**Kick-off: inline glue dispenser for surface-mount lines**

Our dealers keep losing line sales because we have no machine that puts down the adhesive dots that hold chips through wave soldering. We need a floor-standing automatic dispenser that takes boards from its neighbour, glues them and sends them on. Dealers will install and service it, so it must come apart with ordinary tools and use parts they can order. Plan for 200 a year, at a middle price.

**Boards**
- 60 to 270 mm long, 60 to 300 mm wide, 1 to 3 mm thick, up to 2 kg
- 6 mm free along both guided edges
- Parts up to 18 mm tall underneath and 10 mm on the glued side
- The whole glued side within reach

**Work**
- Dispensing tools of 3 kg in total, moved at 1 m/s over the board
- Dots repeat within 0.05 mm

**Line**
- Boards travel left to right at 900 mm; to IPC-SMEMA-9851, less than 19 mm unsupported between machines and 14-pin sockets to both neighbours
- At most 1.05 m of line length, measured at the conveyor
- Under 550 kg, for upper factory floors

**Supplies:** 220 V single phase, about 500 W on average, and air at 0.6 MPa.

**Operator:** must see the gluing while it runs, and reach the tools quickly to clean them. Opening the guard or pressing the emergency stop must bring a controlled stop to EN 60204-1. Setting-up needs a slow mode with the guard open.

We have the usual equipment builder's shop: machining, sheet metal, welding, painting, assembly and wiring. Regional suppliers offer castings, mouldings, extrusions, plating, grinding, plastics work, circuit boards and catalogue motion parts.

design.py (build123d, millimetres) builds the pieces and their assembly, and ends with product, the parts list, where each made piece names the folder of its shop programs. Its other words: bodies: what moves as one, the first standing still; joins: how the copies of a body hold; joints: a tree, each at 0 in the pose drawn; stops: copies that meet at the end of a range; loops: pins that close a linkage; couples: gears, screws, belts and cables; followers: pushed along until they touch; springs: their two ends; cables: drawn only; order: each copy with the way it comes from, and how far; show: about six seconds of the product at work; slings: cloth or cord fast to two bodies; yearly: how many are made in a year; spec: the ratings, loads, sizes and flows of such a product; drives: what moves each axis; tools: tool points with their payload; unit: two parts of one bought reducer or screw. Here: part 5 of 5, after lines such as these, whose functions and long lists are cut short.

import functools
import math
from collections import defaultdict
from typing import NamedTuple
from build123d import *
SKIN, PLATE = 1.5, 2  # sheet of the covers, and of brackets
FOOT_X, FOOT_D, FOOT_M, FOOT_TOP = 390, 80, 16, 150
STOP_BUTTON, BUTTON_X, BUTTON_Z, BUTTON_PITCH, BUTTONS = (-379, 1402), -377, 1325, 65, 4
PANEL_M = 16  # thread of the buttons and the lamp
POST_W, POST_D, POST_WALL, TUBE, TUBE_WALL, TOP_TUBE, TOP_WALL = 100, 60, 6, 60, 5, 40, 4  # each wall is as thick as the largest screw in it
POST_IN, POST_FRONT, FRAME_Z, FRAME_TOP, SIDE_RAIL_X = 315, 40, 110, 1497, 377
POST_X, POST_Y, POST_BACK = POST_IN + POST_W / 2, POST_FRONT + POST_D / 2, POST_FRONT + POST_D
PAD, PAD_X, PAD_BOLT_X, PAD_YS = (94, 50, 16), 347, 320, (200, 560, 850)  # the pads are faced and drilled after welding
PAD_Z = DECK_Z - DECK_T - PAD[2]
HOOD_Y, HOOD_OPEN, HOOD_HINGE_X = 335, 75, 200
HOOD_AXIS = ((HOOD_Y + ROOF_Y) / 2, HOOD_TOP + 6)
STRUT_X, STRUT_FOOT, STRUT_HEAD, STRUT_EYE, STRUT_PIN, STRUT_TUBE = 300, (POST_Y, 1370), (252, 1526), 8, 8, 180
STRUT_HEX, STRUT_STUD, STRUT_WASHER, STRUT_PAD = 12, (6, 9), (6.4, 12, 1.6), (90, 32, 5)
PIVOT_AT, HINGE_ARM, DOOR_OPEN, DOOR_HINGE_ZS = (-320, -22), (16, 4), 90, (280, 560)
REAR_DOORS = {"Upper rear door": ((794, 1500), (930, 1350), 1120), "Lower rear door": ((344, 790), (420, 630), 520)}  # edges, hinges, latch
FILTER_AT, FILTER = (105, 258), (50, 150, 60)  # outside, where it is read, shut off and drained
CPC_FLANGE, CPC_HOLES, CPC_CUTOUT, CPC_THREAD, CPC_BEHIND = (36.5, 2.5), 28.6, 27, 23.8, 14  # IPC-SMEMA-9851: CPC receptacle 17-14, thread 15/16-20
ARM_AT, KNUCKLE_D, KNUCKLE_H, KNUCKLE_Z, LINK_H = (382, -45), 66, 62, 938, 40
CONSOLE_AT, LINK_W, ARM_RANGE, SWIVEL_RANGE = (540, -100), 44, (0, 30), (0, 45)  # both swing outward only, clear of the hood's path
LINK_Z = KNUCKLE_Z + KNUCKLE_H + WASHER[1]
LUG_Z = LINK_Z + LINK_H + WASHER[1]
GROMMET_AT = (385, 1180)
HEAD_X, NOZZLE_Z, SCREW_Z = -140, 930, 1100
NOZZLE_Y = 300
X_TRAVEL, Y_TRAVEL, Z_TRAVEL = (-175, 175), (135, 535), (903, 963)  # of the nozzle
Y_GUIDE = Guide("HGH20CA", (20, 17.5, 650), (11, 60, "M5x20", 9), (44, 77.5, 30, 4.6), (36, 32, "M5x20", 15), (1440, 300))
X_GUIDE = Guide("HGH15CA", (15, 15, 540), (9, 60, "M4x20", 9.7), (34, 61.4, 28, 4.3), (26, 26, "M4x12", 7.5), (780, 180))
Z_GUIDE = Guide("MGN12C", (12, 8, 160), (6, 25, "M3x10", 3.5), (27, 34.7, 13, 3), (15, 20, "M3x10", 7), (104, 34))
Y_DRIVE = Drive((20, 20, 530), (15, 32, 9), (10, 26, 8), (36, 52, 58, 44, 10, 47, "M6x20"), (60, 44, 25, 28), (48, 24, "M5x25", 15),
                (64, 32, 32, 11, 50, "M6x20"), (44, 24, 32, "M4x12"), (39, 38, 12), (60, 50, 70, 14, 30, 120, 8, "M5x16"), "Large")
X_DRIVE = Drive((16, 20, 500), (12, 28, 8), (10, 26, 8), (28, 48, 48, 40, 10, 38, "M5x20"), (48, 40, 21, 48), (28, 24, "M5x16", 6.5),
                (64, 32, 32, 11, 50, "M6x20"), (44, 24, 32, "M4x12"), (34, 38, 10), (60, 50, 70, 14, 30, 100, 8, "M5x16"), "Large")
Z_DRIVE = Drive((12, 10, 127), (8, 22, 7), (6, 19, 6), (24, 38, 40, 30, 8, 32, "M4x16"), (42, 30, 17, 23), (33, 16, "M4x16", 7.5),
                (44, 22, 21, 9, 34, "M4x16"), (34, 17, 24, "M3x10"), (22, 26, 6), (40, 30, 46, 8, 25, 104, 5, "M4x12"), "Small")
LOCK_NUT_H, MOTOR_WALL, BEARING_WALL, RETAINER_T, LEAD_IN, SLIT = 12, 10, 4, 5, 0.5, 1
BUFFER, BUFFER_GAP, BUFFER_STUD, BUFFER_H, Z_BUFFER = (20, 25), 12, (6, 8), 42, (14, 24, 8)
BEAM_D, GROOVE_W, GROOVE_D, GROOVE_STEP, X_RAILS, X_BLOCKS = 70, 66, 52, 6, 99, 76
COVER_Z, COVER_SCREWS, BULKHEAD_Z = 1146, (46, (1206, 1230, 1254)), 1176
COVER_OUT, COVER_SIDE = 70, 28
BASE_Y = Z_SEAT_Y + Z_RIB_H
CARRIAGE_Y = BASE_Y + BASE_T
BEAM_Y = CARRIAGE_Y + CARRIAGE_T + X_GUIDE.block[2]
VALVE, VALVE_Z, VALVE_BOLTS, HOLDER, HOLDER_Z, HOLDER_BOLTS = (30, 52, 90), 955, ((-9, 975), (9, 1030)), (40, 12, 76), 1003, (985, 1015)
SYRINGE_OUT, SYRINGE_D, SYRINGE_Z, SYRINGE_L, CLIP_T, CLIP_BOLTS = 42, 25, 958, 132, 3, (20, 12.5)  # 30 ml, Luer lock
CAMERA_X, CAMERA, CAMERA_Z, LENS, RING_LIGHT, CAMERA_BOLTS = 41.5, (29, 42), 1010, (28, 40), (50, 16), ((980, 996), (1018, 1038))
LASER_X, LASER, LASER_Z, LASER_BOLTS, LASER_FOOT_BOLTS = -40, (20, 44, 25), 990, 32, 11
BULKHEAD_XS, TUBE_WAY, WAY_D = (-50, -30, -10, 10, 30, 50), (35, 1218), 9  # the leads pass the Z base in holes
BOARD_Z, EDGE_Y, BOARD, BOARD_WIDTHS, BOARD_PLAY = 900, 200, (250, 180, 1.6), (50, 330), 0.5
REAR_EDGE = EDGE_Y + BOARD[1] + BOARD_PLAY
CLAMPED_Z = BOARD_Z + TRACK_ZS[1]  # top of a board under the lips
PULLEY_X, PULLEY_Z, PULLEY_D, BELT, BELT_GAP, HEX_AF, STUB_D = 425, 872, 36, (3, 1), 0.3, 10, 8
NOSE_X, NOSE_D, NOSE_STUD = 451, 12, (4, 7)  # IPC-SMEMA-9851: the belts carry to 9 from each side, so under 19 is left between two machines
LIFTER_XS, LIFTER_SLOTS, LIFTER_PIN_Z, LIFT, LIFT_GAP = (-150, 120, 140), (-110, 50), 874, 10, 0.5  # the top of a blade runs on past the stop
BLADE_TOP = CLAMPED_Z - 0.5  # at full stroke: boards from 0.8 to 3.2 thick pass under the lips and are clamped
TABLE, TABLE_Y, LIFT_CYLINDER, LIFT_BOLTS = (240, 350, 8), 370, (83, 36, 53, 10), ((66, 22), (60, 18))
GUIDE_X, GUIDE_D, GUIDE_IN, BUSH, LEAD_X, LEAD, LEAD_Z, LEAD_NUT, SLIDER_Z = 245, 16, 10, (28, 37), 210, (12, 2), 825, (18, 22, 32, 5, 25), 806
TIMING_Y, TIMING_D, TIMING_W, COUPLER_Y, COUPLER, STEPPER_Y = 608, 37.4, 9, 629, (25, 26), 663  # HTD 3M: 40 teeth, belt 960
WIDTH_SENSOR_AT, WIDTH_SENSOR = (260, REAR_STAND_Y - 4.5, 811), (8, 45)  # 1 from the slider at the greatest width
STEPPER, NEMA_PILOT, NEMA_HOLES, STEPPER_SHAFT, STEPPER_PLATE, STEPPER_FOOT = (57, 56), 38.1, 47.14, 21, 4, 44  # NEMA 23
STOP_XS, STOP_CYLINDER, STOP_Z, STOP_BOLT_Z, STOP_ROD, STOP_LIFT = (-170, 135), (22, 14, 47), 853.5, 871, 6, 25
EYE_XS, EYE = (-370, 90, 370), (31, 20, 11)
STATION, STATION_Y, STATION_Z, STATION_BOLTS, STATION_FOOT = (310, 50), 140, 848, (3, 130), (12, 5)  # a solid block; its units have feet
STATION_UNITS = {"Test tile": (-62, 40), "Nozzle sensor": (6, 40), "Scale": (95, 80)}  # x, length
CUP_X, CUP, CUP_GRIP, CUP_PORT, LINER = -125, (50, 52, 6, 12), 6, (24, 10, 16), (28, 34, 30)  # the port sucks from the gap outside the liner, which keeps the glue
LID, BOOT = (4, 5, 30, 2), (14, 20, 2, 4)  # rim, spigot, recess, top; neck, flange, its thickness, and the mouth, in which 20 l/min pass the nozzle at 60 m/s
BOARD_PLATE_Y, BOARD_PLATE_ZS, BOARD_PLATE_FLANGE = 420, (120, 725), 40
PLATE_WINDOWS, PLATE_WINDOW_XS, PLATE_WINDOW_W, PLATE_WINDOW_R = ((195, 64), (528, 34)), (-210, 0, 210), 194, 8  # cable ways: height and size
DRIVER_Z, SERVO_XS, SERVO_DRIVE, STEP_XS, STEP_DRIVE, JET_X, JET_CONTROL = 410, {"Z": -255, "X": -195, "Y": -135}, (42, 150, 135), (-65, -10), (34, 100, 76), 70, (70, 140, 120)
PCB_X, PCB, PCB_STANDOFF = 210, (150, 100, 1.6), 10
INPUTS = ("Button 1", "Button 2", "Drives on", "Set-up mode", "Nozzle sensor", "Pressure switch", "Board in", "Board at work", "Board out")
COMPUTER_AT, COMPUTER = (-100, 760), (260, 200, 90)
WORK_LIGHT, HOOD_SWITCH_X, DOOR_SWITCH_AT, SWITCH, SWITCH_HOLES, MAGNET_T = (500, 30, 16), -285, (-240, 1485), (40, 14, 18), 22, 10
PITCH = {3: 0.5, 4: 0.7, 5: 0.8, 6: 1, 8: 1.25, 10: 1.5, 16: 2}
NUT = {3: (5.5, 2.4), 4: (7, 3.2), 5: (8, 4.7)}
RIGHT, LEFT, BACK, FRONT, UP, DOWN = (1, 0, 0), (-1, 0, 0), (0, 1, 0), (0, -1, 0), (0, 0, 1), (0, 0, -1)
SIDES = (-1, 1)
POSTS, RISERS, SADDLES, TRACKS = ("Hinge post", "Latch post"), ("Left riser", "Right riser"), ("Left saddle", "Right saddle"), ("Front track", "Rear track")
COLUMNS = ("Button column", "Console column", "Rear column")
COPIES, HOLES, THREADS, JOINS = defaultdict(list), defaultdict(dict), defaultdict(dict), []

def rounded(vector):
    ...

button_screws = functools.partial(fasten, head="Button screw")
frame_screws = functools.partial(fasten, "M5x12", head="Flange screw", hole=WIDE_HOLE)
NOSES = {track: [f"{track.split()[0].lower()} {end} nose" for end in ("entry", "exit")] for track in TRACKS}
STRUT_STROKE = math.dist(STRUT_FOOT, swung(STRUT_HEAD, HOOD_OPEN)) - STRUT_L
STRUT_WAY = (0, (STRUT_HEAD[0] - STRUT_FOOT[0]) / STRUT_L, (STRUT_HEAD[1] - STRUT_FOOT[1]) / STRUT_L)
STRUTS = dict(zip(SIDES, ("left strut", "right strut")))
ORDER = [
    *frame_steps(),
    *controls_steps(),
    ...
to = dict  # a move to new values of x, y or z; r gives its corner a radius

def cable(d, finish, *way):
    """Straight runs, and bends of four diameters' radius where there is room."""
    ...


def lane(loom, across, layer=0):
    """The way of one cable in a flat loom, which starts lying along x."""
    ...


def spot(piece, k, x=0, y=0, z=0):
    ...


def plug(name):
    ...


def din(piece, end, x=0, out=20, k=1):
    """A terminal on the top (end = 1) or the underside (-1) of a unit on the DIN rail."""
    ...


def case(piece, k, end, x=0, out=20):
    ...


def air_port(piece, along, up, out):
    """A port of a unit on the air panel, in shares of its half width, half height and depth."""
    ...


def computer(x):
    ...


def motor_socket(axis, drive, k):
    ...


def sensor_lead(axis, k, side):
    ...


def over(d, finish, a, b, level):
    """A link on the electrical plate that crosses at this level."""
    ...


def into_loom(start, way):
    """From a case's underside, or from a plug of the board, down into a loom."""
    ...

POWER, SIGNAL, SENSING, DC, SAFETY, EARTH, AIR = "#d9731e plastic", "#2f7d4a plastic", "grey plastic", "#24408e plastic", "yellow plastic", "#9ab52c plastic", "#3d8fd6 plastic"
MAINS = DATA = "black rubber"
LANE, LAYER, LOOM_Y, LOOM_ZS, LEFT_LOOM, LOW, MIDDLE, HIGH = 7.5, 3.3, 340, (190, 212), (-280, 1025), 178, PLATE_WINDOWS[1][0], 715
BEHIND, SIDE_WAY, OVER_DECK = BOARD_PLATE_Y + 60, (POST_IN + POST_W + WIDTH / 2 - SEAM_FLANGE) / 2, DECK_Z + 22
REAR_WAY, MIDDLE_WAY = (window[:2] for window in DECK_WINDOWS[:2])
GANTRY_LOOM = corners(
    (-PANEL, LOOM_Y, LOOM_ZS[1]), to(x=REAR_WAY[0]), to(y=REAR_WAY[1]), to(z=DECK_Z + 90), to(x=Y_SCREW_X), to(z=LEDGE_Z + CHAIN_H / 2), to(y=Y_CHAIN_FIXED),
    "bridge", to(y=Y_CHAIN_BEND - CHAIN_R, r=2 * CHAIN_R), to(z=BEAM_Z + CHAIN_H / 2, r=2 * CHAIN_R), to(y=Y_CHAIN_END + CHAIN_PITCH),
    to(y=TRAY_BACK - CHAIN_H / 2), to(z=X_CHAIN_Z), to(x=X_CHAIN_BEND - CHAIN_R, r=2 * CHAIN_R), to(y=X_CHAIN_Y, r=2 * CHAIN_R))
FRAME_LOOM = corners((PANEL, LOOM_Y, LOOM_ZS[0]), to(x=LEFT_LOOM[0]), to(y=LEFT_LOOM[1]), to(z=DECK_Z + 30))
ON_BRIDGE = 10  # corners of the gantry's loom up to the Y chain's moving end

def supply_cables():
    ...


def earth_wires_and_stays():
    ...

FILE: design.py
def control_cables():
    strip = lambda k, z: spot("Servo drive", k, 0, z, SERVO_DRIVE[2])
    down = lambda name: [plug(name), to(y=BOARD_PLATE_Y - 40), to(z=LOW)]
    jet, manifold, switch = case("Jet controller", 1, -1, 10, 30), air_port("Valve manifold", 1, -0.8, 0.8), air_port("Dump valve", 0, 0, 1)
    regulator = air_port("Syringe regulator", 1, 0.7, 0.6)
    found = [
        *(cable(5, DATA, strip(k, 30 * k - 30), to(y=strip(k, 0).Y - 35), to(x=strip(k + 1, 0).X), strip(k + 1, 30 * k - 30)) for k in (1, 2)),
        *(cable(5, DATA, port, to(z=LOW), computer(port.X - COMPUTER_AT[0])) for port in (case("Servo drive", 3, -1), *(case("Stepper driver", k, -1, -8) for k in (1, 2)))),
        cable(5, DATA, jet, to(z=260), to(x=COMPUTER_AT[0] + 115), to(z=LOW), computer(115)),
        cable(6, DATA, plug("Computer"), to(y=LOOM_Y - 45), to(z=LOW), to(x=COMPUTER_AT[0] + 100), computer(100)),
        cable(5, SENSING, plug("Valves"), to(y=LOOM_Y + 25), to(x=290, z=manifold.Z), to(y=BEHIND + 50), to(x=manifold.X, y=BEHIND + 90), manifold),
        cable(3, SENSING, plug("Pressure switch"), to(y=LOOM_Y + 35), to(z=MIDDLE), to(y=BEHIND), to(z=switch.Z), to(y=switch.Y), switch),
        cable(4, SENSING, case("Jet controller", 1, 1, 20, 20), to(z=MIDDLE - 8), to(y=BEHIND + 10), to(x=regulator.X, z=regulator.Z), regulator),
    ]
    for k, name in ((1, "Upstream"), (2, "Downstream")):
        socket = spot("SMEMA socket", k, z=-CPC_BEHIND)
        found.append(cable(5, SENSING, *down(name), to(y=1000 + 8 * k), to(x=socket.X, z=socket.Z), socket))
    for k in range(BUTTONS):
        button = spot("Push button", k + 1, z=-24)
        finish, start = (SENSING, [plug(INPUTS[k])]) if k < 2 else (SAFETY, [din("Safety relay", -1, 6 * k, 70), to(z=MIDDLE - 5 * k)])
        found.append(cable(4, finish, *start, to(y=150 - 5 * k), to(x=-SIDE_WAY, z=500 - 5 * k), to(y=75 - 5 * k), to(z=button.Z), to(y=button.Y + 12), to(x=button.X), button))
    stop, hood, screen = spot("Stop button", 1, z=-24), spot("Hood switch", 1, 0, SWITCH[1] / 2, SWITCH[2] / 2), spot("Monitor", 1, -110, 90, 8)
    door, channel = spot("Door switch", 1, 0, SWITCH[1] / 2, SWITCH[2] / 2), din("Safety relay", -1, 6, 40)
    low_doors, under_deck = [spot("Door switch", k, 0, SWITCH[1] / 2, SWITCH[2] / 2) for k in (2, 3)], PAD_Z + PAD[2] / 2
    return [
        *found,
        cable(4, SAFETY, din("Safety relay", -1, out=60), to(z=MIDDLE), to(y=165), to(x=-SIDE_WAY), to(y=82), to(z=stop.Z), to(y=stop.Y + 13), to(x=stop.X), stop),
        cable(4, SAFETY, din("Safety relay", 1, out=70), to(z=PAD_Z + PAD[2] / 2), to(y=150), to(x=hood.X + 10), to(y=hood.Y + 22), to(z=hood.Z), to(y=hood.Y)),
        cable(4, SAFETY, door, to(z=door.Z - 50), to(y=LEFT_LOOM[1] + 10), to(z=MIDDLE), to(x=channel.X), to(y=channel.Y), channel),
        *(cable(4, SAFETY, din("Safety relay", 1, 12, 70 - 20 * k), to(z=under_deck), to(x=low.X), to(y=low.Y), low) for k, low in enumerate(low_doors)),
        cable(6, DATA, computer(55), to(y=140), to(x=SIDE_WAY), to(y=POST_Y), to(z=GROMMET_AT[1]), to(y=POST_FRONT / 2), to(x=GROMMET_AT[0]), to(y=-50), to(z=1115),
              "console", to(x=screen.X, y=screen.Y + 40), to(z=screen.Z), screen),  # the loop that lets the console swing is left out
    ]


def stop_cables():
    """From the safety relay to the drives' stop inputs, the dump valve, the key switch and the interface board."""
    dump, key = air_port("Dump valve", 0, 0.6, 1), spot("Key switch", 1, z=-24)
    return [
        *(over(3, SAFETY, din("Safety relay", -1, -12, 58 + 6 * k), case("Servo drive", k, 1, out=58 + 6 * k), MIDDLE - 16 + 4 * k) for k in (1, 2, 3)),
        cable(4, SAFETY, din("Safety relay", -1, 16, 20), to(z=MIDDLE + 6), to(y=BEHIND + 30), to(z=dump.Z), to(y=dump.Y), dump),
        cable(4, SAFETY, din("Safety relay", -1, -16, 20), to(z=MIDDLE + 6), to(y=BEHIND + 40), to(x=key.X, z=key.Z), key),
        *(cable(3, SENSING, din("Safety relay", -1, 18, 44 + 6 * k), to(z=MIDDLE + 16), to(x=plug(name).X), to(z=plug(name).Z), plug(name)) for k, name in enumerate(INPUTS[2:4])),
    ]


def frame_loom_cables():
    drive, lamp, light = case("Servo drive", 3, -1, out=60), spot("Signal lamp", 1, z=-14), spot("Work light", 1, -220, -WORK_LIGHT[1] / 2, WORK_LIGHT[2] / 2)
    found = [
        cable(4, DC, *into_loom(plug("Lamp"), lane(FRAME_LOOM, 0)), to(z=SCREW_Z), to(x=lamp.X, y=lamp.Y), lamp),
        cable(4, DC, *into_loom(plug("Work light"), lane(FRAME_LOOM, 2)), to(z=light.Z), to(y=light.Y + 40), to(x=light.X), light),
    ]
    for k, finish in enumerate((POWER, SIGNAL)):
        socket = motor_socket("Y", Y_DRIVE, k)
        found.append(cable(6, finish, *into_loom(drive, lane(FRAME_LOOM, k - 2)), to(y=socket.Y, z=socket.Z), socket))
    for k in range(3):
        lead = sensor_lead("Y", k, -1)
        found.append(cable(2.5, SENSING, *into_loom(drive, lane(FRAME_LOOM, (4 - k) / 3)), to(z=lead.Z), to(y=lead.Y), lead))
    return found


def gantry_cables():
    """Through the Y chain to the bridge, and through the X chain to the head."""
    x_drive, z_drive = (case("Servo drive", k, -1, out=60) for k in (2, 1))
    side = lambda y: (COMPUTER_AT[0] + COMPUTER[0] / 2, y, LOW)
    from_computer = lambda y, way: [side(y), to(x=side(y)[0] + 40), to(x=way[1].point.X - 50, z=way[1].point.Z), to(x=way[1].point.X), *way[2:]]
    from_air = lambda port, way: [port, to(x=way[1].point.X), to(z=way[1].point.Z), *way[2:]]
    to_socket = lambda x: ["carriage", to(x=HEAD_X + x), to(y=CARRIAGE_Y + 10, z=BULKHEAD_Z), to(y=BASE_Y - COVER_OUT + 10 - SKIN)]
    to_union = lambda s: ["carriage", to(x=HEAD_X + s * TUBE_WAY[0]), to(y=CARRIAGE_Y + 10, z=TUBE_WAY[1]), to(y=BASE_Y - COVER_OUT + 22), to(x=HEAD_X + s * BULKHEAD_XS[3]),
                          to(z=BULKHEAD_Z), to(y=BASE_Y - COVER_OUT + 10 - SKIN)]
    found = [
        cable(4, SENSING, *from_computer(700, lane(GANTRY_LOOM, 2, -1)), *to_socket(BULKHEAD_XS[0])),
        cable(5, DC, *into_loom(case("Jet controller", 1, -1, out=60), lane(GANTRY_LOOM, 1, -1)), *to_socket(BULKHEAD_XS[1])),
        cable(5, DATA, *from_computer(720, lane(GANTRY_LOOM, 2, 1)), *to_socket(BULKHEAD_XS[4])),
        cable(4, DC, *into_loom(plug("Ring light"), lane(GANTRY_LOOM, 1, 1)), *to_socket(BULKHEAD_XS[5])),
        cable(4, AIR, *from_air(air_port("Syringe regulator", 0, 0, 1), lane(GANTRY_LOOM, -2, -1)), *to_union(-1)),
        cable(4, AIR, *from_air(air_port("Valve manifold", -0.4, 0.4, 1), lane(GANTRY_LOOM, -2, 1)), *to_union(1)),
    ]
    for k, finish in enumerate((POWER, SIGNAL)):
        x_socket, z_socket = motor_socket("X", X_DRIVE, k), motor_socket("Z", Z_DRIVE, k)
        found.append(cable(6, finish, *into_loom(x_drive, lane(GANTRY_LOOM, -3 * k, 1)[:ON_BRIDGE]), to(y=x_socket.Y + 25), to(x=x_socket.X, z=x_socket.Z), x_socket))
        found.append(cable(6, finish, *into_loom(z_drive + (16 * k - 8, 0, 0), lane(GANTRY_LOOM, -1, 1 - 2 * k)), "carriage", to(x=HEAD_X + 100 - 8 * k), to(y=z_socket.Y, z=z_socket.Z), z_socket))
    for k in range(3):
        x_lead, z_lead = sensor_lead("X", k, -1), sensor_lead("Z", k, -1)
        found.append(cable(2.5, SENSING, *into_loom(x_drive, lane(GANTRY_LOOM, (8 + k) / 3, 1)[:ON_BRIDGE]), to(y=BEAM_Y + BEAM_D + 10 - 3 * k), to(x=x_lead.X), to(z=x_lead.Z), x_lead))
        found.append(cable(2.5, SENSING, *into_loom(z_drive, lane(GANTRY_LOOM, (k - 1) / 3, -1)), "carriage", to(x=HEAD_X + 86 - 3 * k), to(y=z_lead.Y), to(z=z_lead.Z), z_lead))
    return found


def tool_cables():
    """From the head's bulkheads down to the tools, in loops that take up the Z travel."""
    valve_top, front = VALVE_Z + VALVE[2] + 9 - NOZZLE_Z, BASE_Y - COVER_OUT - SKIN - 12
    ports = (
        (4, SENSING, spot("Height sensor", 1, 0, LASER[1] / 2, LASER[2] / 2), 270), (5, DC, spot("Jet valve", 1, -8, 18, valve_top), 280), (4, AIR, spot("Syringe", 1, z=SYRINGE_L + 4), 235),
        (4, AIR, spot("Jet valve", 1, 8, 18, valve_top), 284), (5, DATA, spot("Camera", 1, z=CAMERA[1] + 8), 265), (4, DC, spot("Ring light", 1, 0, -RING_LIGHT[0] / 2 + 4), 250))
    return [cable(d, finish, "carriage", (HEAD_X + x, front, BULKHEAD_Z), to(y=loop), to(z=BULKHEAD_Z - 40), "slide", port + (0, 0, 24), port) for x, (d, finish, port, loop) in zip(BULKHEAD_XS, ports)]


def deck_cables():
    """The conveyor's motors and sensors, and the service station."""
    scale, touch = spot("Scale", 1, 0, 25, 20), spot("Nozzle sensor", 1, 0, 20, 20)
    home, home_input = spot("Width sensor", 1, z=WIDTH_SENSOR[1]), case("Stepper driver", 1, -1, 8, 50)
    found = [
        cable(4, DATA, computer(20), to(y=scale.Y + 16), to(z=HIGH - 100), to(x=scale.X), to(z=scale.Z), scale),
        cable(3, SENSING, plug("Nozzle sensor"), to(y=touch.Y + 20), to(x=touch.X), to(z=touch.Z), touch),
        cable(3, SENSING, home_input, to(z=LOOM_ZS[1] + 6), to(y=MIDDLE_WAY[1] - 10), to(x=52), to(z=home.Z), to(y=home.Y + 25), to(x=home.X), home),
    ]
    for k, side in ((1, 1), (2, -1)):
        motor, driver = spot("Stepper", k, side * STEPPER[0] / 2, 0, STEPPER_Y - MIDDLE_WAY[1]), case("Stepper driver", k, -1, 8, 35)
        found.append(cable(6, POWER, driver, to(z=LOOM_ZS[1]), to(y=MIDDLE_WAY[1] - 90), to(z=HIGH - 100), to(x=driver.X + 12, y=motor.Y), to(z=motor.Z), motor))
    for k, name, x in ((1, "Board in", -130), (3, "Board out", 142)):
        eye = spot("Board sensor", k, 0, EYE[1] / 2, EYE[2] / 2 + 3 * (k - 2))
        found.append(cable(3, SENSING, plug(name), to(y=eye.Y), to(x=x), to(z=OVER_DECK), to(x=eye.X), eye))
    eye = spot("Board sensor", 2, 0, 0, EYE[2])
    return found + [cable(3, SENSING, plug("Board at work"), to(y=EDGE_Y), to(x=TABLE[0] / 2 + 8), to(z=OVER_DECK - 6), to(y=eye.Y + 14), to(z=eye.Z), to(x=eye.X), eye)]


def air_tubes():
    inlet, cup = spot("Air inlet", 1, z=-24), spot("Purge fitting", 1, 0, CUP_PORT[2], CUP_PORT[1])
    dump_in, dump_out = (air_port("Dump valve", s, 0, 0.4) for s in SIDES)
    filter_out, union = spot("Filter regulator", 1, FILTER[0] / 2, 0, 0.4 * FILTER[2]), spot("Air inlet", 1, z=18)
    feed, ejector = air_port("Valve manifold", 0.2, -1, 0.45), air_port("Purge ejector", 0, 0, 1)
    found = [
        cable(8, AIR, filter_out, to(x=filter_out.X - 30), to(x=union.X, y=union.Y + 60), to(z=union.Z), union),
        cable(8, AIR, inlet, to(y=1035), to(x=dump_in.X, z=dump_in.Z), dump_in),
        cable(6, AIR, dump_out, to(y=feed.Y), to(x=feed.X, z=feed.Z)),
        cable(6, AIR, ejector, to(x=cup.X - 40), to(z=MIDDLE), to(y=cup.Y), to(x=cup.X, z=HIGH - 100), cup),
        *(cable(4, AIR, port, to(z=feed.Z)) for port in (air_port("Syringe regulator", 0, 1, 0.5), air_port("Purge ejector", 0, 1, 0.5))),
    ]
    for k in (1, 2):
        lift, stop = spot("Lift cylinder", 1, 20 * k, LIFT_CYLINDER[1] / 2, 6 + 10 * k), spot("Stop cylinder", k, 0, STOP_CYLINDER[1] / 2, -STOP_CYLINDER[2] / 2)
        found.append(cable(4, AIR, air_port("Valve manifold", k / 6, 0.4, 1), to(x=lift.X), to(z=lift.Z), lift))
        found.append(cable(4, AIR, air_port("Valve manifold", k / 5, -0.7, 1), to(x=(-140, 85)[k - 1]), to(y=stop.Y + 5), to(z=OVER_DECK + 6), to(x=stop.X, y=stop.Y), stop))
    return found


# Supplies
#   220 V 10 A: inlet, isolator, two-pole breaker, filter; from there to the computer, the 24 V supply and, through two contactors in series, the three servo drives.
#   24 V 10 A: from the supply to the fused terminal row; from there to the safety relay, interface board (fused 2 A), both fans and the three servo drives (for their logic,
#   sensors and the brake); through both contactors to the stepper drivers and the jet controller. The six valves get their 24 V over an auxiliary contact of the second contactor.
#   12 V 3 A: from the computer to monitor, camera, height sensor and scale, in their data cables.
#   Earth: from the inlet to the stud on the frame, and on to the terminal row. Plinth, service panel, skins and doors each have a wire of their own to the frame; the other covers,
#   the deck and the console are bonded through their screws, whose seats are masked in coating.
# Motors: Y 2.8 A (8.4 peak), X 1.6 A (4.8) and Z 0.9 A (2.7) each hang on a servo drive, by a power cable 4 x 0.75 mm2 and an encoder cable; the Z cable also feeds the brake, 24 V 0.3 A, from its drive's brake output.
#   The width and belt steppers, 2.8 A, each hang on a stepper driver by a cable 4 x 0.75 mm2. Drives, drivers and jet controller have a data cable to the computer's motion card.
# Sensors: X, Y and Z have two limits and a home switch on their drives' inputs, the width a home switch on its driver's. Three board sensors, nozzle sensor, pressure switch, start and pause
#   buttons and both SMEMA sockets have plugs on the interface board, which also switches the six valves, the lamp, the work light and the ring light. Camera, height sensor and scale go to
#   the computer; the jet valve and the syringe's regulator, whose pressure is set on the screen, to the jet controller.
# Plugs on the interface board: supply JST VH, contactor JST PH, and JST XH with 2 pins for lights, 3 for inputs, 4 for SMEMA, 5 for the lamp and 8 for the valves. Like plugs have like pins.
# Stop, category 1 of EN 60204-1: the stop button and the switches of the hood and all three doors open both channels of the safety relay. At once it vents all air by the dump valve, and
#   tells the servo drives to brake (from 1 m/s in 20 mm and 0.04 s) and the computer, through the interface board. After 0.1 s it takes the drives' torque off and drops both contactors: motors,
#   valves and jet controller are dead, the drives short their motors' windings, and the Z brake falls in. Only the lowest button, on the relay's monitored reset, gives power back.
# Set-up mode: with the key switch turned, the third button bridges the hood's switch while it is held. The drives are then limited to 250 mm/s, and the air stays vented.
# Air: 0.6 MPa to the filter regulator on the service panel, 0.5 MPa from it through the dump valve to the valve manifold. From there to the jet valve, through its regulator to the syringe
#   (0.2 MPa), to both sides of the lift, to both stops and to the purge cup's ejector.
CABLES = [*supply_cables(), *earth_wires_and_stays(), *control_cables(), *stop_cables(), *frame_loom_cables(), *gantry_cables(), *tool_cables(), *deck_cables(), *air_tubes()]

# ---------------------------------------------------------------------------------------------------------------------
# The product

WHITE, GREY, DARK, BLACK, ALU, STEEL = "#f3f3f1 paint", "#c4c6c8 paint", "#3a3a3c paint", "#151515 paint", "aluminium", "steel"
S235, DC01, DX51D, AL6061, SS304 = "mild steel S235", "steel DC01", "galvanised steel DX51D", "aluminium 6061-T6", "stainless steel 304"

MADE = {
    (S235, DARK): [*POSTS, "Cross rail", "Side rail", "Top side rail", "Top cross rail", "Foot plate", "Deck pad", "Hood bar", "Strut pad"],
    (S235, "nickel"): ["Deck"],
    (S235, "zinc steel"): ["Width motor bracket", "Belt motor bracket", "Latch cam"],
    (DC01, WHITE): [*COLUMNS, "Left skin", "Right skin", "Left cap", "Right cap", "Roof", "Front door", "Hinge cheek", "Latch cheek", *REAR_DOORS, "Service panel", "Floor strip", "Magnet plate"],
    (S235, WHITE): ["Console tray"],
    (DC01, GREY): ["Fascia", "Fascia ear", "Head cover", "Chain tray"],
    (DC01, DARK): ["Left hood cheek", "Right hood cheek"],
    (DC01, BLACK): ["Plinth"],
    (DC01, "zinc steel"): ["Strike", "Chain lug"],
    (DX51D, "zinc steel"): ["Electrical plate", "Air panel", "Packing shim"],
    (SS304, "stainless steel"): ["X flag", "Y flag", "Z flag", "Lifter blade", "Clamp lip", "Syringe clip"],
    ("stainless steel 303", "stainless steel"): ["Hexagon shaft", "Post strut pin", "Hood strut pin", "Pivot pin"],
    ("aluminium A356", GREY): RISERS,  # iron of this length is beyond the mill
    (AL6061, ALU): [*SADDLES, "Beam", "X carriage", "Z base", "Z slide", "Valve holder", "Camera bracket", "Laser bracket", "Buffer block", *TRACKS, "Belt pulley", "Idler", "Lift table",
                    "Service bracket", "Handle", "Console bracket", "Console link", "Console lug",
                    *(f"{axis} {part}" for axis in "XYZ" for part in ("motor mount", "nut housing")), *(f"{size} {part}" for size in ("Large", "Small") for part in ("retainer", "end support")),
                    *(f"{hand} {part}" for hand in ("Left", "Right") for part in ("front stand", "rear stand", "slider"))],
    ("acrylic", "#5b3a28 clear"): ["Hood pane"],
    ("acrylic", "#18181a plastic"): ["Inlay"],
    ("acetal (POM)", "black plastic"): ["Friction washer"],
    ("acetal (POM)", "white plastic"): ["Purge cup", "Purge lid"],
    ("FR4", "green"): ["Interface board"],
}


def thread(male, d, pitch, z0, z1, x=0, y=0):
    return {"male": male, "d": d, "pitch": pitch, "from": [x, y, z0], "to": [x, y, z1]}


def bought(name, finish, grams, *threads, **more):
    return {"bought": name, "finish": finish, "grams": grams, "threads": list(threads), **more}


def axis_units(axis, guide, drive, watts, torque, grams, extra=""):
    (d, lead, length), (bore, outside, wide) = drive.screw, drive.bearing
    rail, screw = f"linear guide {guide.name}, rail {guide.rail[2]} with two sealed blocks", f"ball screw {d} x {lead}, C5, with flanged nut and wipers"
    motor = f"AC servo motor 220 V {watts} W, {torque} N m, 3000 rpm, 17 bit encoder{extra}"
    pair = f"angular contact ball bearing {bore} x {outside} x {wide}, sealed"
    return {
        f"{axis} rail": bought(rail, STEEL, guide.grams[0]), f"{axis} block": bought(rail, STEEL, guide.grams[1]),
        f"{axis} ball screw": bought(screw, STEEL, round(0.0056 * d * d * (length + 30)), thread(True, bore, 1, 2 * wide - 1, 2 * wide + LOCK_NUT_H + 1)),
        f"{axis} ball nut": bought(screw, STEEL, round(0.0062 * drive.nut[0] ** 2 * drive.nut[1])),
        f"{axis} lock nut": bought(f"bearing lock nut M{bore} x 1", "blackened steel", bore, thread(False, bore, 1, 0, LOCK_NUT_H)),
        f"{axis} coupling": bought(f"clamping disc coupling, bores {drive.coupling[2]} and {drive.motor[3]}", ALU, round(0.002 * drive.coupling[0] ** 2 * drive.coupling[1])),
        f"{axis} motor": bought(motor, BLACK, grams[0]), f"{axis} rotor": bought(motor, STEEL, grams[1]),
        f"{axis} bearing": bought(pair, STEEL, round(0.7 * outside)), f"{axis} bearing ring": bought(pair, STEEL, round(0.18 * outside)),
    }


STEPPER_UNIT, LEAD_UNIT = "stepper motor NEMA 23, 24 V 2.8 A, 1.2 N m", "lead screw Tr12 x 2 with bronze flanged nut"
LIFT_UNIT, STOP_UNIT = "guided air cylinder, bore 20, stroke 10", f"compact air cylinder, bore 10, stroke {STOP_LIFT}, spring return"
NOSE_UNIT = "flanged belt roller 12 with ball bearing, on a stud M4"
DOOR_HINGE, LATCH_UNIT, BUTT, STRUT = "concealed weld-on door hinge", "lockable quarter-turn lever latch with detent", "butt hinge 60 x 64", "gas spring 150 N with eyes"
CATALOGUE = {
    "Foot nut": "ISO4035 M16", "Panel nut": "ISO4035 M16x1", "Bulkhead nut": "ISO4035 M8x1", **{f"Nut M{d}": f"ISO4032 M{d}" for d in NUT},
    "Set screw": "ISO4026 M4x6", "Small set screw": "ISO4026 M3x3", "Washer M6": "ISO7089 M6", "Small dowel": "ISO2338 6x16",
    "Board standoff": f"STANDOFF M3x{PCB_STANDOFF}", "Dowel": "ISO2338 8x24", "Clinch nut": "CLINCH M4", "Strut clip": "DIN6799 6", "Rubber pad": "FOOT 10x3",
    **{piece + part: f"BEARING {number}" for piece, number in (("Pulley bearing", 6903), ("Idler bearing", 624), ("Lead screw bearing", 608), ("Large far bearing", 6000), ("Small far bearing", 626)) for part in ("", " ring")},
    **{piece: f"{standard} {piece.split()[-1]}" for head, standard in (("Cap screw", "ISO4762"), ("Button screw", "ISO7380")) for piece in COPIES if piece.startswith(head)},
}
UNITS = {
    **axis_units("Y", Y_GUIDE, Y_DRIVE, 400, 1.27, (1210, 140)),
    **axis_units("X", X_GUIDE, X_DRIVE, 200, 0.64, (800, 120)),
    **axis_units("Z", Z_GUIDE, Z_DRIVE, 100, 0.32, (620, 38), ", spring-applied brake 24 V"),
    "Levelling foot": bought("levelling foot M16, pad 80", "chrome", 520, thread(True, FOOT_M, 2, FRAME_Z - PAD[2] - FOOT_TOP, 55)),
    "Large buffer": bought("polyurethane rubber buffer 20 x 25 with stud M6, 14 J", "black rubber", 16, thread(True, BUFFER_STUD[0], 1, 0, -BUFFER_STUD[1])),
    "Door buffer": bought("rubber buffer 12 x 24 with stud M4", "black rubber", 5, thread(True, 4, 0.7, 0, -8)),
    "Flange screw M5x12": bought("flanged button head screw M5 x 12, ISO 7380-2", "blackened steel", 2.6, thread(True, 5, 0.8, 0, -12)),
    "Small buffer": bought("polyurethane rubber stop ring 14 x 24 x 8 for a ball screw, 1.5 J", "black rubber", 3, material="rubber"),
    "Slot sensor": bought("slotted optical sensor 24 V 15 mA", "black plastic", 5),
    "X chain": bought("cable chain 20 x 47", "black plastic", 50, material="PA6"),
    "Y chain": bought("cable chain 20 x 59", "black plastic", 90, material="PA6"),
    "X chain end": bought("end bracket for cable chain 20 x 47", "black plastic", 9, material="PA6"),
    "Y chain end": bought("end bracket for cable chain 20 x 59", "black plastic", 10, material="PA6"),
    "Cable duct": bought("self-adhesive wiring duct 40 x 50 with lid", "grey plastic", 120, material="PVC"),
    "Jet valve": bought("pneumatic jet valve with nozzle heater, 24 V 25 W", "stainless steel", 480, thread(False, 8, 2.5, SYRINGE_Z - NOZZLE_Z, SYRINGE_Z - NOZZLE_Z - 9, 0, -SYRINGE_OUT)),
    "Syringe": bought("syringe barrel 30 ml with Luer lock and air adapter", "#c23b2a plastic", 60, thread(True, 8, 2.5, 0, -8)),
    "Camera": bought("machine vision camera 1280 x 1024, C-mount, 12 V 3 W", BLACK, 70, thread(False, 25.4, 0.8, 0, 5)),
    "Lens": bought("C-mount lens 25 mm", BLACK, 60, thread(True, 25.4, 0.8, 0, 4), thread(False, 25.5, 0.5, -LENS[1], 5 - LENS[1])),
    "Ring light": bought("LED ring light 24 V 3 W", BLACK, 45, thread(True, 25.5, 0.5, 0, 3.5)),
    "Height sensor": bought("laser distance sensor 12 V 1 W", "black plastic", 40),
    "Cover pillar": bought("hexagon pillar M4 x 70, male and female", "nickel", 22, thread(True, 4, 0.7, 0, -7)),
    "Bulkhead socket": bought("panel socket M8, keyed", "black plastic", 8, thread(True, 8, 1, 0, -10)),
    "Bulkhead union": bought("push-in bulkhead union for 4 mm tube", "black plastic", 8, thread(True, 8, 1, 0, -10)),
    "Stepper": bought(STEPPER_UNIT, BLACK, 680), "Stepper rotor": bought(STEPPER_UNIT, STEEL, 27),
    "Stepper coupling": bought("clamping disc coupling, bores 8 and 8", ALU, 28),
    "Lead screw": bought(LEAD_UNIT, STEEL, 330), "Lead nut": bought(LEAD_UNIT, "bronze", 50),
    "Guide shaft": bought("hardened linear shaft 16 h6, both ends tapped M6", "chrome", 650),
    "Ball bush": bought("linear ball bearing LM16UU", STEEL, 70),
    "Timing pulley": bought("timing pulley HTD 3M, 40 teeth, with hub", ALU, 40),
    "Timing belt": bought("timing belt HTD 960-3M-9", "black rubber", 20, material="rubber"),
    "Conveyor belt": bought("antistatic elastic flat belt 3 x 1, endless", "#1f9a5c rubber", 7, material="rubber"),  # fitted with 6 % stretch: it pulls 14 N, and slips on a finger
    "Idler shim": bought("spacer ring 4 x 7 x 1.5", STEEL, 0.3),
    "Nose stud": bought(NOSE_UNIT, STEEL, 1.7, thread(True, NOSE_STUD[0], 0.7, 0, -NOSE_STUD[1])), "Nose roller": bought(NOSE_UNIT, STEEL, 2.8),
    "Shoulder screw": bought("shoulder screw 5 x 2, M4", STEEL, 2, thread(True, 4, 0.7, 0, -7)),
    "Lift cylinder": bought(LIFT_UNIT, ALU, 330), "Lift piston": bought(LIFT_UNIT, STEEL, 230),
    "Flanged bush": bought("flanged linear ball bearing LMF12UU", STEEL, 76),
    "Table post": bought("hardened linear shaft 12 h6, one end tapped M4", "chrome", 64),
    "Circlip": bought("circlip DIN 471 17 x 1", "blackened steel", 1, material="spring steel", flexible=True),
    "Width sensor": bought("inductive sensor M8, range 4, 24 V 10 mA", "nickel", 15, thread(True, WIDTH_SENSOR[0], 1, 0, WIDTH_SENSOR[1] - 5)),
    "Stop cylinder": bought(STOP_UNIT, ALU, 35), "Stop pin": bought(STOP_UNIT, STEEL, 10),
    "Board sensor": bought("diffuse optical sensor 24 V 20 mA", "black plastic", 20),
    "Test tile": bought("ceramic test tile on its block", "white plastic", 150),
    "Nozzle sensor": bought("tool height touch sensor 24 V 10 mA", BLACK, 180),
    "Scale": bought("weighing module 0.1 mg with draught shield, 12 V 2 W", "stainless steel", 420),
    "Purge fitting": bought("swivel push-in elbow M5 for 6 mm tube", "nickel", 9, thread(True, 5, 0.8, 0, -5)),
    "Purge liner": bought("throw-away cup 20 ml", "white plastic", 2, material="PP"),
    "Purge boot": bought("purge boot for a jet nozzle, mouth 4", "black rubber", 1, material="silicone"),
    "Workpiece": bought("printed circuit board 250 x 180, to be glued", "#1d6b3a plastic", 135, prop=True),
    "DIN rail": bought("DIN rail 35 x 7.5, EN 60715", "zinc steel", 190),
    "Breaker": bought("two-pole circuit breaker 230 V C10, DIN clip", "white plastic", 220),
    "Mains filter": bought("mains filter 230 V 10 A, DIN clip", "zinc steel", 400),
    "Power supply": bought("power supply 230 V to 24 V 10 A, DIN clip", ALU, 1000),
    "Contactor": bought("four-pole contactor 230 V 9 A with auxiliary contacts, coil 24 V, DIN clip", "#55585c plastic", 350),
    "Safety relay": bought("two-channel safety relay with instant and delayed outputs, mode input and monitored reset, 24 V 4 W, DIN clip", "yellow plastic", 300),
    "Terminal row": bought("terminal block row for 24 V with fuses, 0 V and earth, DIN clip", "grey plastic", 250),
    "Servo drive": bought("servo drive 220 V 400 W, 2.8 A, 9 A peak, with stop input, safe torque off and dynamic brake", "#2c2f33 plastic", 850),
    "Stepper driver": bought("stepper driver 24 V 4.2 A, with bus port and home input", BLACK, 250),
    "Jet controller": bought("jet valve controller 24 V 40 W", GREY, 800),
    "Computer": bought("fanless industrial computer with motion card, 230 V 90 W", DARK, 4200),
    "Filter regulator": bought("filter regulator with shut-off valve, gauge and inlet for 8 mm tube", GREY, 500),
    "Dump valve": bought("3/2 safety exhaust valve with pressure switch, 24 V 2 W", ALU, 400),
    "Valve manifold": bought("manifold of six solenoid valves, 24 V 1 W each", ALU, 600),
    "Syringe regulator": bought("electro-pneumatic regulator 0.01 to 0.4 MPa, 24 V 3 W", ALU, 180),
    "Purge ejector": bought("vacuum ejector with filter", "black plastic", 50),
    "Work light": bought("LED bar 24 V 8 W", "white plastic", 220),
    "Fan": bought("fan 120 mm, 24 V 4 W", "black plastic", 170),
    "Isolator": bought("rotary mains isolator 230 V 16 A", "#c8281e plastic", 130),
    "SMEMA socket": bought("SMEMA socket, CPC receptacle 17-14 with square flange, keyed", "black plastic", 14),
    "Key switch": bought("key switch 16 mm, 24 V, two contacts", "stainless steel", 25, thread(True, PANEL_M, 1, 0, -24)),
    "Air inlet": bought("push-in bulkhead union for 8 mm tube", "nickel", 40, thread(True, PANEL_M, 1, 0, -24)),
    "Mains inlet": bought("mains inlet socket IEC 60320 C14, 230 V 10 A", "black plastic", 12),
    "Earth stud": bought("earth stud M5 with serrated washer and nuts", "brass", 7, thread(True, 5, 0.8, 0, -POST_WALL)),
    "Weld stud": bought("flanged weld stud M6 x 12 with lock nut", STEEL, 6, material=S235),
    **{f"{size} edge strip": bought(f"rubber edge strip for 2 mm sheet, {2 * (PLATE_WINDOW_W + h)} long", "black rubber", 8, material="rubber") for size, (_, h) in zip(("Large", "Small"), PLATE_WINDOWS)},
    "Push button": bought("push button 16 mm, 24 V", "stainless steel", 14, thread(True, PANEL_M, 1, 0, -24)),
    "Stop button": bought("emergency stop button 16 mm, head 40, two opening contacts", "#f2e03c plastic", 30, thread(True, PANEL_M, 1, 0, -24)),
    "Signal lamp": bought("three-colour signal tower 24 V 3 W", "#b9bbbd plastic", 220, thread(True, PANEL_M, 1, 0, -14)),
    "Grommet": bought("rubber grommet for a 20 mm hole", "black rubber", 2, material="rubber"),
    "Hood switch": bought("coded magnetic safety switch 24 V, two channels", "black plastic", 25),
    "Door switch": bought("coded magnetic safety switch 24 V, two channels, with through holes", "black plastic", 25),
    "Switch magnet": bought("coded magnet for a safety switch", "black plastic", 15),
    "Stop dowel": bought("hardened dowel pin 10 m6 x 30, ISO 8734", STEEL, 18),
    "Door hinge": bought(DOOR_HINGE, STEEL, 90, material=S235), "Door hinge leaf": bought(DOOR_HINGE, WHITE, 65, material=S235),
    "Latch": bought(LATCH_UNIT, "#77797c paint", 80), "Latch lever": bought(LATCH_UNIT, "#8d8f92 paint", 60),
    "Hood hinge": bought(BUTT, ALU, 40), "Hood hinge leaf": bought(BUTT, ALU, 30),
    "Strut rod": bought(STRUT, "chrome", 65), "Strut tube": bought(STRUT, BLACK, 115),
    "Monitor": bought("monitor 17 inch, 12 V 20 W, VESA 100", "#2e2e30 plastic", 2800),
    "Keyboard": bought("wireless compact keyboard", "white plastic", 420),
    "Mouse": bought("wireless mouse", "white plastic", 80),
}


def tapped(piece, wall=99):
    """The threads that the layout puts into a piece, in its own coordinates. wall: where they go through."""
    return [{"male": False, "d": d, "pitch": PITCH[d], "from": rounded(own.position), "to": rounded((own * Pos(0, 0, -min(depth, wall))).position)} for own, d, depth in THREADS[piece].values()]


PIECES = {piece: {"folder": piece.lower().replace(" ", "_"), "material": material, "finish": finish} for (material, finish), pieces in MADE.items() for piece in pieces}
PIECES["Post strut pin"]["threads"] = [thread(True, 6, 1, -STRUT_WASHER[2], -STRUT_STUD[1])]
PIECES["Hinge post"]["threads"], PIECES["Latch post"]["threads"] = (tapped(post, POST_WALL) for post in POSTS)
PIECES |= {piece: {"bought": name} for piece, name in CATALOGUE.items()}
PIECES |= {piece: {**entry, "threads": entry["threads"] + tapped(piece, 5.5 if piece.endswith(("coupling", "pulley")) else 99)} for piece, entry in UNITS.items()}

BODIES = {"frame": []}
for copy in (c for copies in COPIES.values() for c in copies):
    BODIES.setdefault(copy.body, []).append(copy.name)


def joint(name, kind, on, moves, place, axis, span=None, **more):
    point = COPIES[place[0]][place[1] - 1].place.position if isinstance(place[0], str) else place
    return {"name": name, "type": kind, "on": on, "moves": moves, "at": rounded(point), "axis": list(axis), **({"range": rounded(span)} if span else {}), **more}


def travel(ends, now):
    return [end - now for end in ends]


def thrust(torque, lead, efficiency=0.9):
    return round(2000 * math.pi * torque * efficiency / lead)


DOORS = {"upper rear door": (1, FRONT), "lower rear door": (2, FRONT), "front door": (3, BACK)}
JOINTS = [
    joint("y", "slide", "frame", "bridge", ("Beam", 1), BACK, travel(Y_TRAVEL, NOZZLE_Y)),
    joint("x", "slide", "bridge", "carriage", ("X carriage", 1), RIGHT, travel(X_TRAVEL, HEAD_X)),
    joint("z", "slide", "carriage", "slide", ("Z slide", 1), UP, travel(Z_TRAVEL, NOZZLE_Z)),
    joint("y screw", "hinge", "frame", "y screw", ("Y ball screw", 1), BACK),
    joint("x screw", "hinge", "bridge", "x screw", ("X ball screw", 1), RIGHT),
    joint("z screw", "hinge", "carriage", "z screw", ("Z ball screw", 1), UP),
    joint("width", "slide", "frame", "rear track", ("Rear track", 1), BACK, travel(BOARD_WIDTHS, BOARD[1])),
    joint("left lead screw", "hinge", "frame", "left lead screw", ("Lead screw", 1), BACK),
    joint("right lead screw", "hinge", "frame", "right lead screw", ("Lead screw", 2), BACK),
    joint("belts", "hinge", "frame", "belt drive", ("Belt pulley", 1), BACK),
    joint("front idler", "hinge", "frame", "front idler", ("Idler", 1), BACK),
    joint("rear pulley", "slide", "belt drive", "rear pulley", ("Belt pulley", 2), BACK, travel(BOARD_WIDTHS, BOARD[1])),
    joint("rear idler", "hinge", "rear track", "rear idler", ("Idler", 2), BACK),
    *(joint(nose, "hinge", body, nose, ("Nose roller", 2 * j + k), BACK) for j, (track, body) in enumerate(zip(TRACKS, ("frame", "rear track"))) for k, nose in enumerate(NOSES[track], 1)),
    joint("lift", "slide", "frame", "table", ("Lift table", 1), UP, (0, LIFT)),
    joint("front lifter", "slide", "frame", "front lifter", ("Lifter blade", 1), UP, (0, LIFT - LIFT_GAP)),
    joint("rear lifter", "slide", "rear track", "rear lifter", ("Lifter blade", 2), UP, (0, LIFT - LIFT_GAP)),
    joint("entry stop", "slide", "frame", "entry stop", ("Stop pin", 1), UP, (0, STOP_LIFT)),
    joint("work stop", "slide", "frame", "work stop", ("Stop pin", 2), UP, (0, STOP_LIFT)),
    joint("feed", "slide", "frame", "workpiece", ("Workpiece", 1), RIGHT, (0, 560), loose=True),
    joint("hood", "hinge", "frame", "hood", (0, *HOOD_AXIS), LEFT, (0, HOOD_OPEN)),
    *(joint(f"{strut} foot", "hinge", "frame", f"{strut} rod", (s * STRUT_X, *STRUT_FOOT), RIGHT) for s, strut in STRUTS.items()),
    *(joint(strut, "slide", f"{strut} rod", strut, (s * STRUT_X, *STRUT_HEAD), STRUT_WAY, (0, STRUT_STROKE)) for s, strut in STRUTS.items()),
    *(joint(door, "hinge", "frame", door, ("Door hinge", 2 * k), DOWN, (0, DOOR_OPEN), after={f"{door} latch": 90}, holds_by="hand") for door, (k, _) in DOORS.items()),
    *(joint(f"{door} latch", "hinge", door, f"{door} latch", ("Latch", k), way, (0, 90), holds_by=[f"Latch lever-{k}", f"Latch-{k}"]) for door, (k, way) in DOORS.items()),
    joint("console arm", "hinge", "frame", "console arm", (*ARM_AT, LINK_Z), UP, ARM_RANGE, holds_by=["Friction washer-1", "Console bracket-1"]),
    joint("console", "hinge", "console arm", "console", (*CONSOLE_AT, LUG_Z), UP, SWIVEL_RANGE, holds_by=["Friction washer-3", "Console lug-1"]),
]
STOPS = [
    {"joint": "hood", "at": 0, "between": ["Left hood cheek-1", "Rubber pad-1"]},
    {"joint": "hood", "at": HOOD_OPEN, "between": ["Strut tube-1", "Strut rod-1"]},
    *({"joint": door, "at": DOOR_OPEN, "between": [leaf, f"Door hinge-{2 * k}"]} for (door, (k, _)), leaf in zip(DOORS.items(), ("Upper rear door-1", "Lower rear door-1", "Hinge cheek-1"))),
    *({"joint": door, "at": 0, "between": [f"{door.capitalize()}-1", f"Door buffer-{k}"]} for door, (k, _) in DOORS.items()),
    *({"joint": f"{door} latch", "at": end, "between": [f"Latch lever-{k}", f"Latch-{k}"]} for door, (k, _) in DOORS.items() for end in (0, 90)),
    *({"joint": "console arm", "at": end, "between": ["Console link-1", "Stop dowel-2"]} for end in ARM_RANGE),
    *({"joint": "console", "at": end, "between": ["Console link-1", "Stop dowel-1"]} for end in SWIVEL_RANGE),
    *({"joint": f"{side} lifter", "at": end, "between": [f"Lifter blade-{k}", f"Shoulder screw-{2 * k}"]} for k, side in ((1, "front"), (2, "rear")) for end in (0, LIFT - LIFT_GAP)),
]
DOTS, JET_GAP = ((-90, 250), (100, 250), (100, 350), (-90, 350)), 1.5

product = {
    "name": "Inline glue dispenser",
    "yearly": 200,
    "pieces": PIECES,
    "bodies": BODIES,
    "joins": JOINS,
    "joints": JOINTS,
    "stops": STOPS,
    "loops": [
        *({"between": [strut, "hood"], "at": [s * STRUT_X, *STRUT_HEAD], "axis": RIGHT} for s, strut in STRUTS.items()),
        {"between": ["rear pulley", "rear track"], "at": [PULLEY_X, REAR_EDGE, PULLEY_Z], "axis": BACK},
    ],
    "couples": [
        *({"follows": f"{axis.lower()} screw", "drive": axis.lower(), "ratio": -360 / drive.screw[1], "between": [f"{axis} ball screw-1", f"{axis} ball nut-1"], "unit": True}
          for axis, drive in (("Y", Y_DRIVE), ("X", X_DRIVE), ("Z", Z_DRIVE))),
        {"follows": "left lead screw", "drive": "width", "ratio": -360 / LEAD[1], "between": ["Lead screw-1", "Lead nut-1"], "unit": True},
        {"follows": "right lead screw", "drive": "left lead screw", "between": ["Timing pulley-2", "Timing pulley-1"], "belt": "Timing belt-1"},
        {"follows": "front idler", "drive": "belts", "between": ["Idler-1", "Belt pulley-1"], "belt": "Conveyor belt-1"},
        {"follows": "rear idler", "drive": "belts", "between": ["Idler-2", "Belt pulley-2"], "belt": "Conveyor belt-2"},
        *({"follows": nose, "drive": "belts", "between": [f"Nose roller-{2 * j + k}", f"Belt pulley-{j + 1}"], "belt": f"Conveyor belt-{j + 1}"}
          for j, track in enumerate(TRACKS) for k, nose in enumerate(NOSES[track], 1)),
    ],
    "followers": [{"joint": f"{side} lifter", "between": [f"Lifter blade-{k}", "Lift table-1"], "toward": -1} for k, side in ((1, "front"), (2, "rear"))],
    "springs": [{"copy": f"Strut rod-{k}", "from": ["frame", [s * STRUT_X, *STRUT_FOOT]], "to": ["hood", [s * STRUT_X, *STRUT_HEAD]]} for k, s in enumerate(SIDES, 1)],  # gas springs
    "slings": [["X chain-1", "bridge", "carriage"], ["Y chain-1", "frame", "bridge"]],
    "drives": [
        {"joint": "y", "by": ["Y motor-1", "Y rotor-1"], "rated": thrust(1.27, Y_DRIVE.screw[1]), "peak": thrust(3.8, Y_DRIVE.screw[1]), "speed": 1000},
        {"joint": "x", "by": ["X motor-1", "X rotor-1"], "rated": thrust(0.64, X_DRIVE.screw[1]), "peak": thrust(1.9, X_DRIVE.screw[1]), "speed": 1000},
        {"joint": "z", "by": ["Z motor-1", "Z rotor-1"], "rated": thrust(0.32, Z_DRIVE.screw[1]), "peak": thrust(0.95, Z_DRIVE.screw[1]), "speed": 500, "brake": True},
        {"joint": "width", "by": ["Stepper-1", "Stepper rotor-1"], "rated": thrust(0.6, LEAD[1], 0.25), "peak": thrust(1.2, LEAD[1], 0.25), "speed": 10},
        {"joint": "belts", "by": ["Stepper-2", "Stepper rotor-2"], "rated": 1, "peak": 1.2, "speed": 930},
        {"joint": "lift", "by": ["Lift cylinder-1", "Lift piston-1"], "rated": 157, "peak": 188, "speed": 50},
        *({"joint": stop, "by": [f"Stop cylinder-{k}", f"Stop pin-{k}"], "rated": 35, "peak": 43, "speed": 100} for k, stop in ((1, "entry stop"), (2, "work stop"))),
    ],
    "tools": [{"on": "Jet valve-1", "at": [HEAD_X, NOZZLE_Y, NOZZLE_Z], "payload_kg": 3}],
    "cables": CABLES,  # air tubes and door stays are among them
    "order": ORDER,
    "show": [
        {"move": {"work stop": STOP_LIFT, "lift": LIFT - (BLADE_TOP - BOARD_Z), "x": DOTS[0][0] - HEAD_X, "y": DOTS[0][1] - NOZZLE_Y}, "seconds": 0.4},
        {"move": {"z": CLAMPED_Z + JET_GAP - NOZZLE_Z}, "seconds": 0.2},
        *({"move": {"x": x - HEAD_X, "y": y - NOZZLE_Y}, "seconds": 0.4, "steady": True} for x, y in (*DOTS[1:], DOTS[0])),
        {"move": {"z": Z_TRAVEL[1] - NOZZLE_Z, "work stop": 0, "lift": 0}, "seconds": 0.3},
        {"move": {"feed": 450, "belts": round(math.degrees(450 / (PULLEY_D / 2 + BELT[1] / 2))), "x": STATION_UNITS["Scale"][0] - HEAD_X, "y": DOTS[2][1] - NOZZLE_Y}, "seconds": 1.5, "steady": True},
        {"move": {"hood": HOOD_OPEN}, "seconds": 0.8},
        {"move": {"x": CUP_X - HEAD_X, "y": STATION_Y - NOZZLE_Y}, "seconds": 1.4, "steady": True},
        {"move": {"z": STATION_Z + CUP[1] + LID[0] + BOOT[2] - 1 - NOZZLE_Z}, "seconds": 0.5},
    ],
    "spec": {"grams": 450000, "volts": 220, "watts": 500, "hot": {"Jet valve-1": 45}},
}
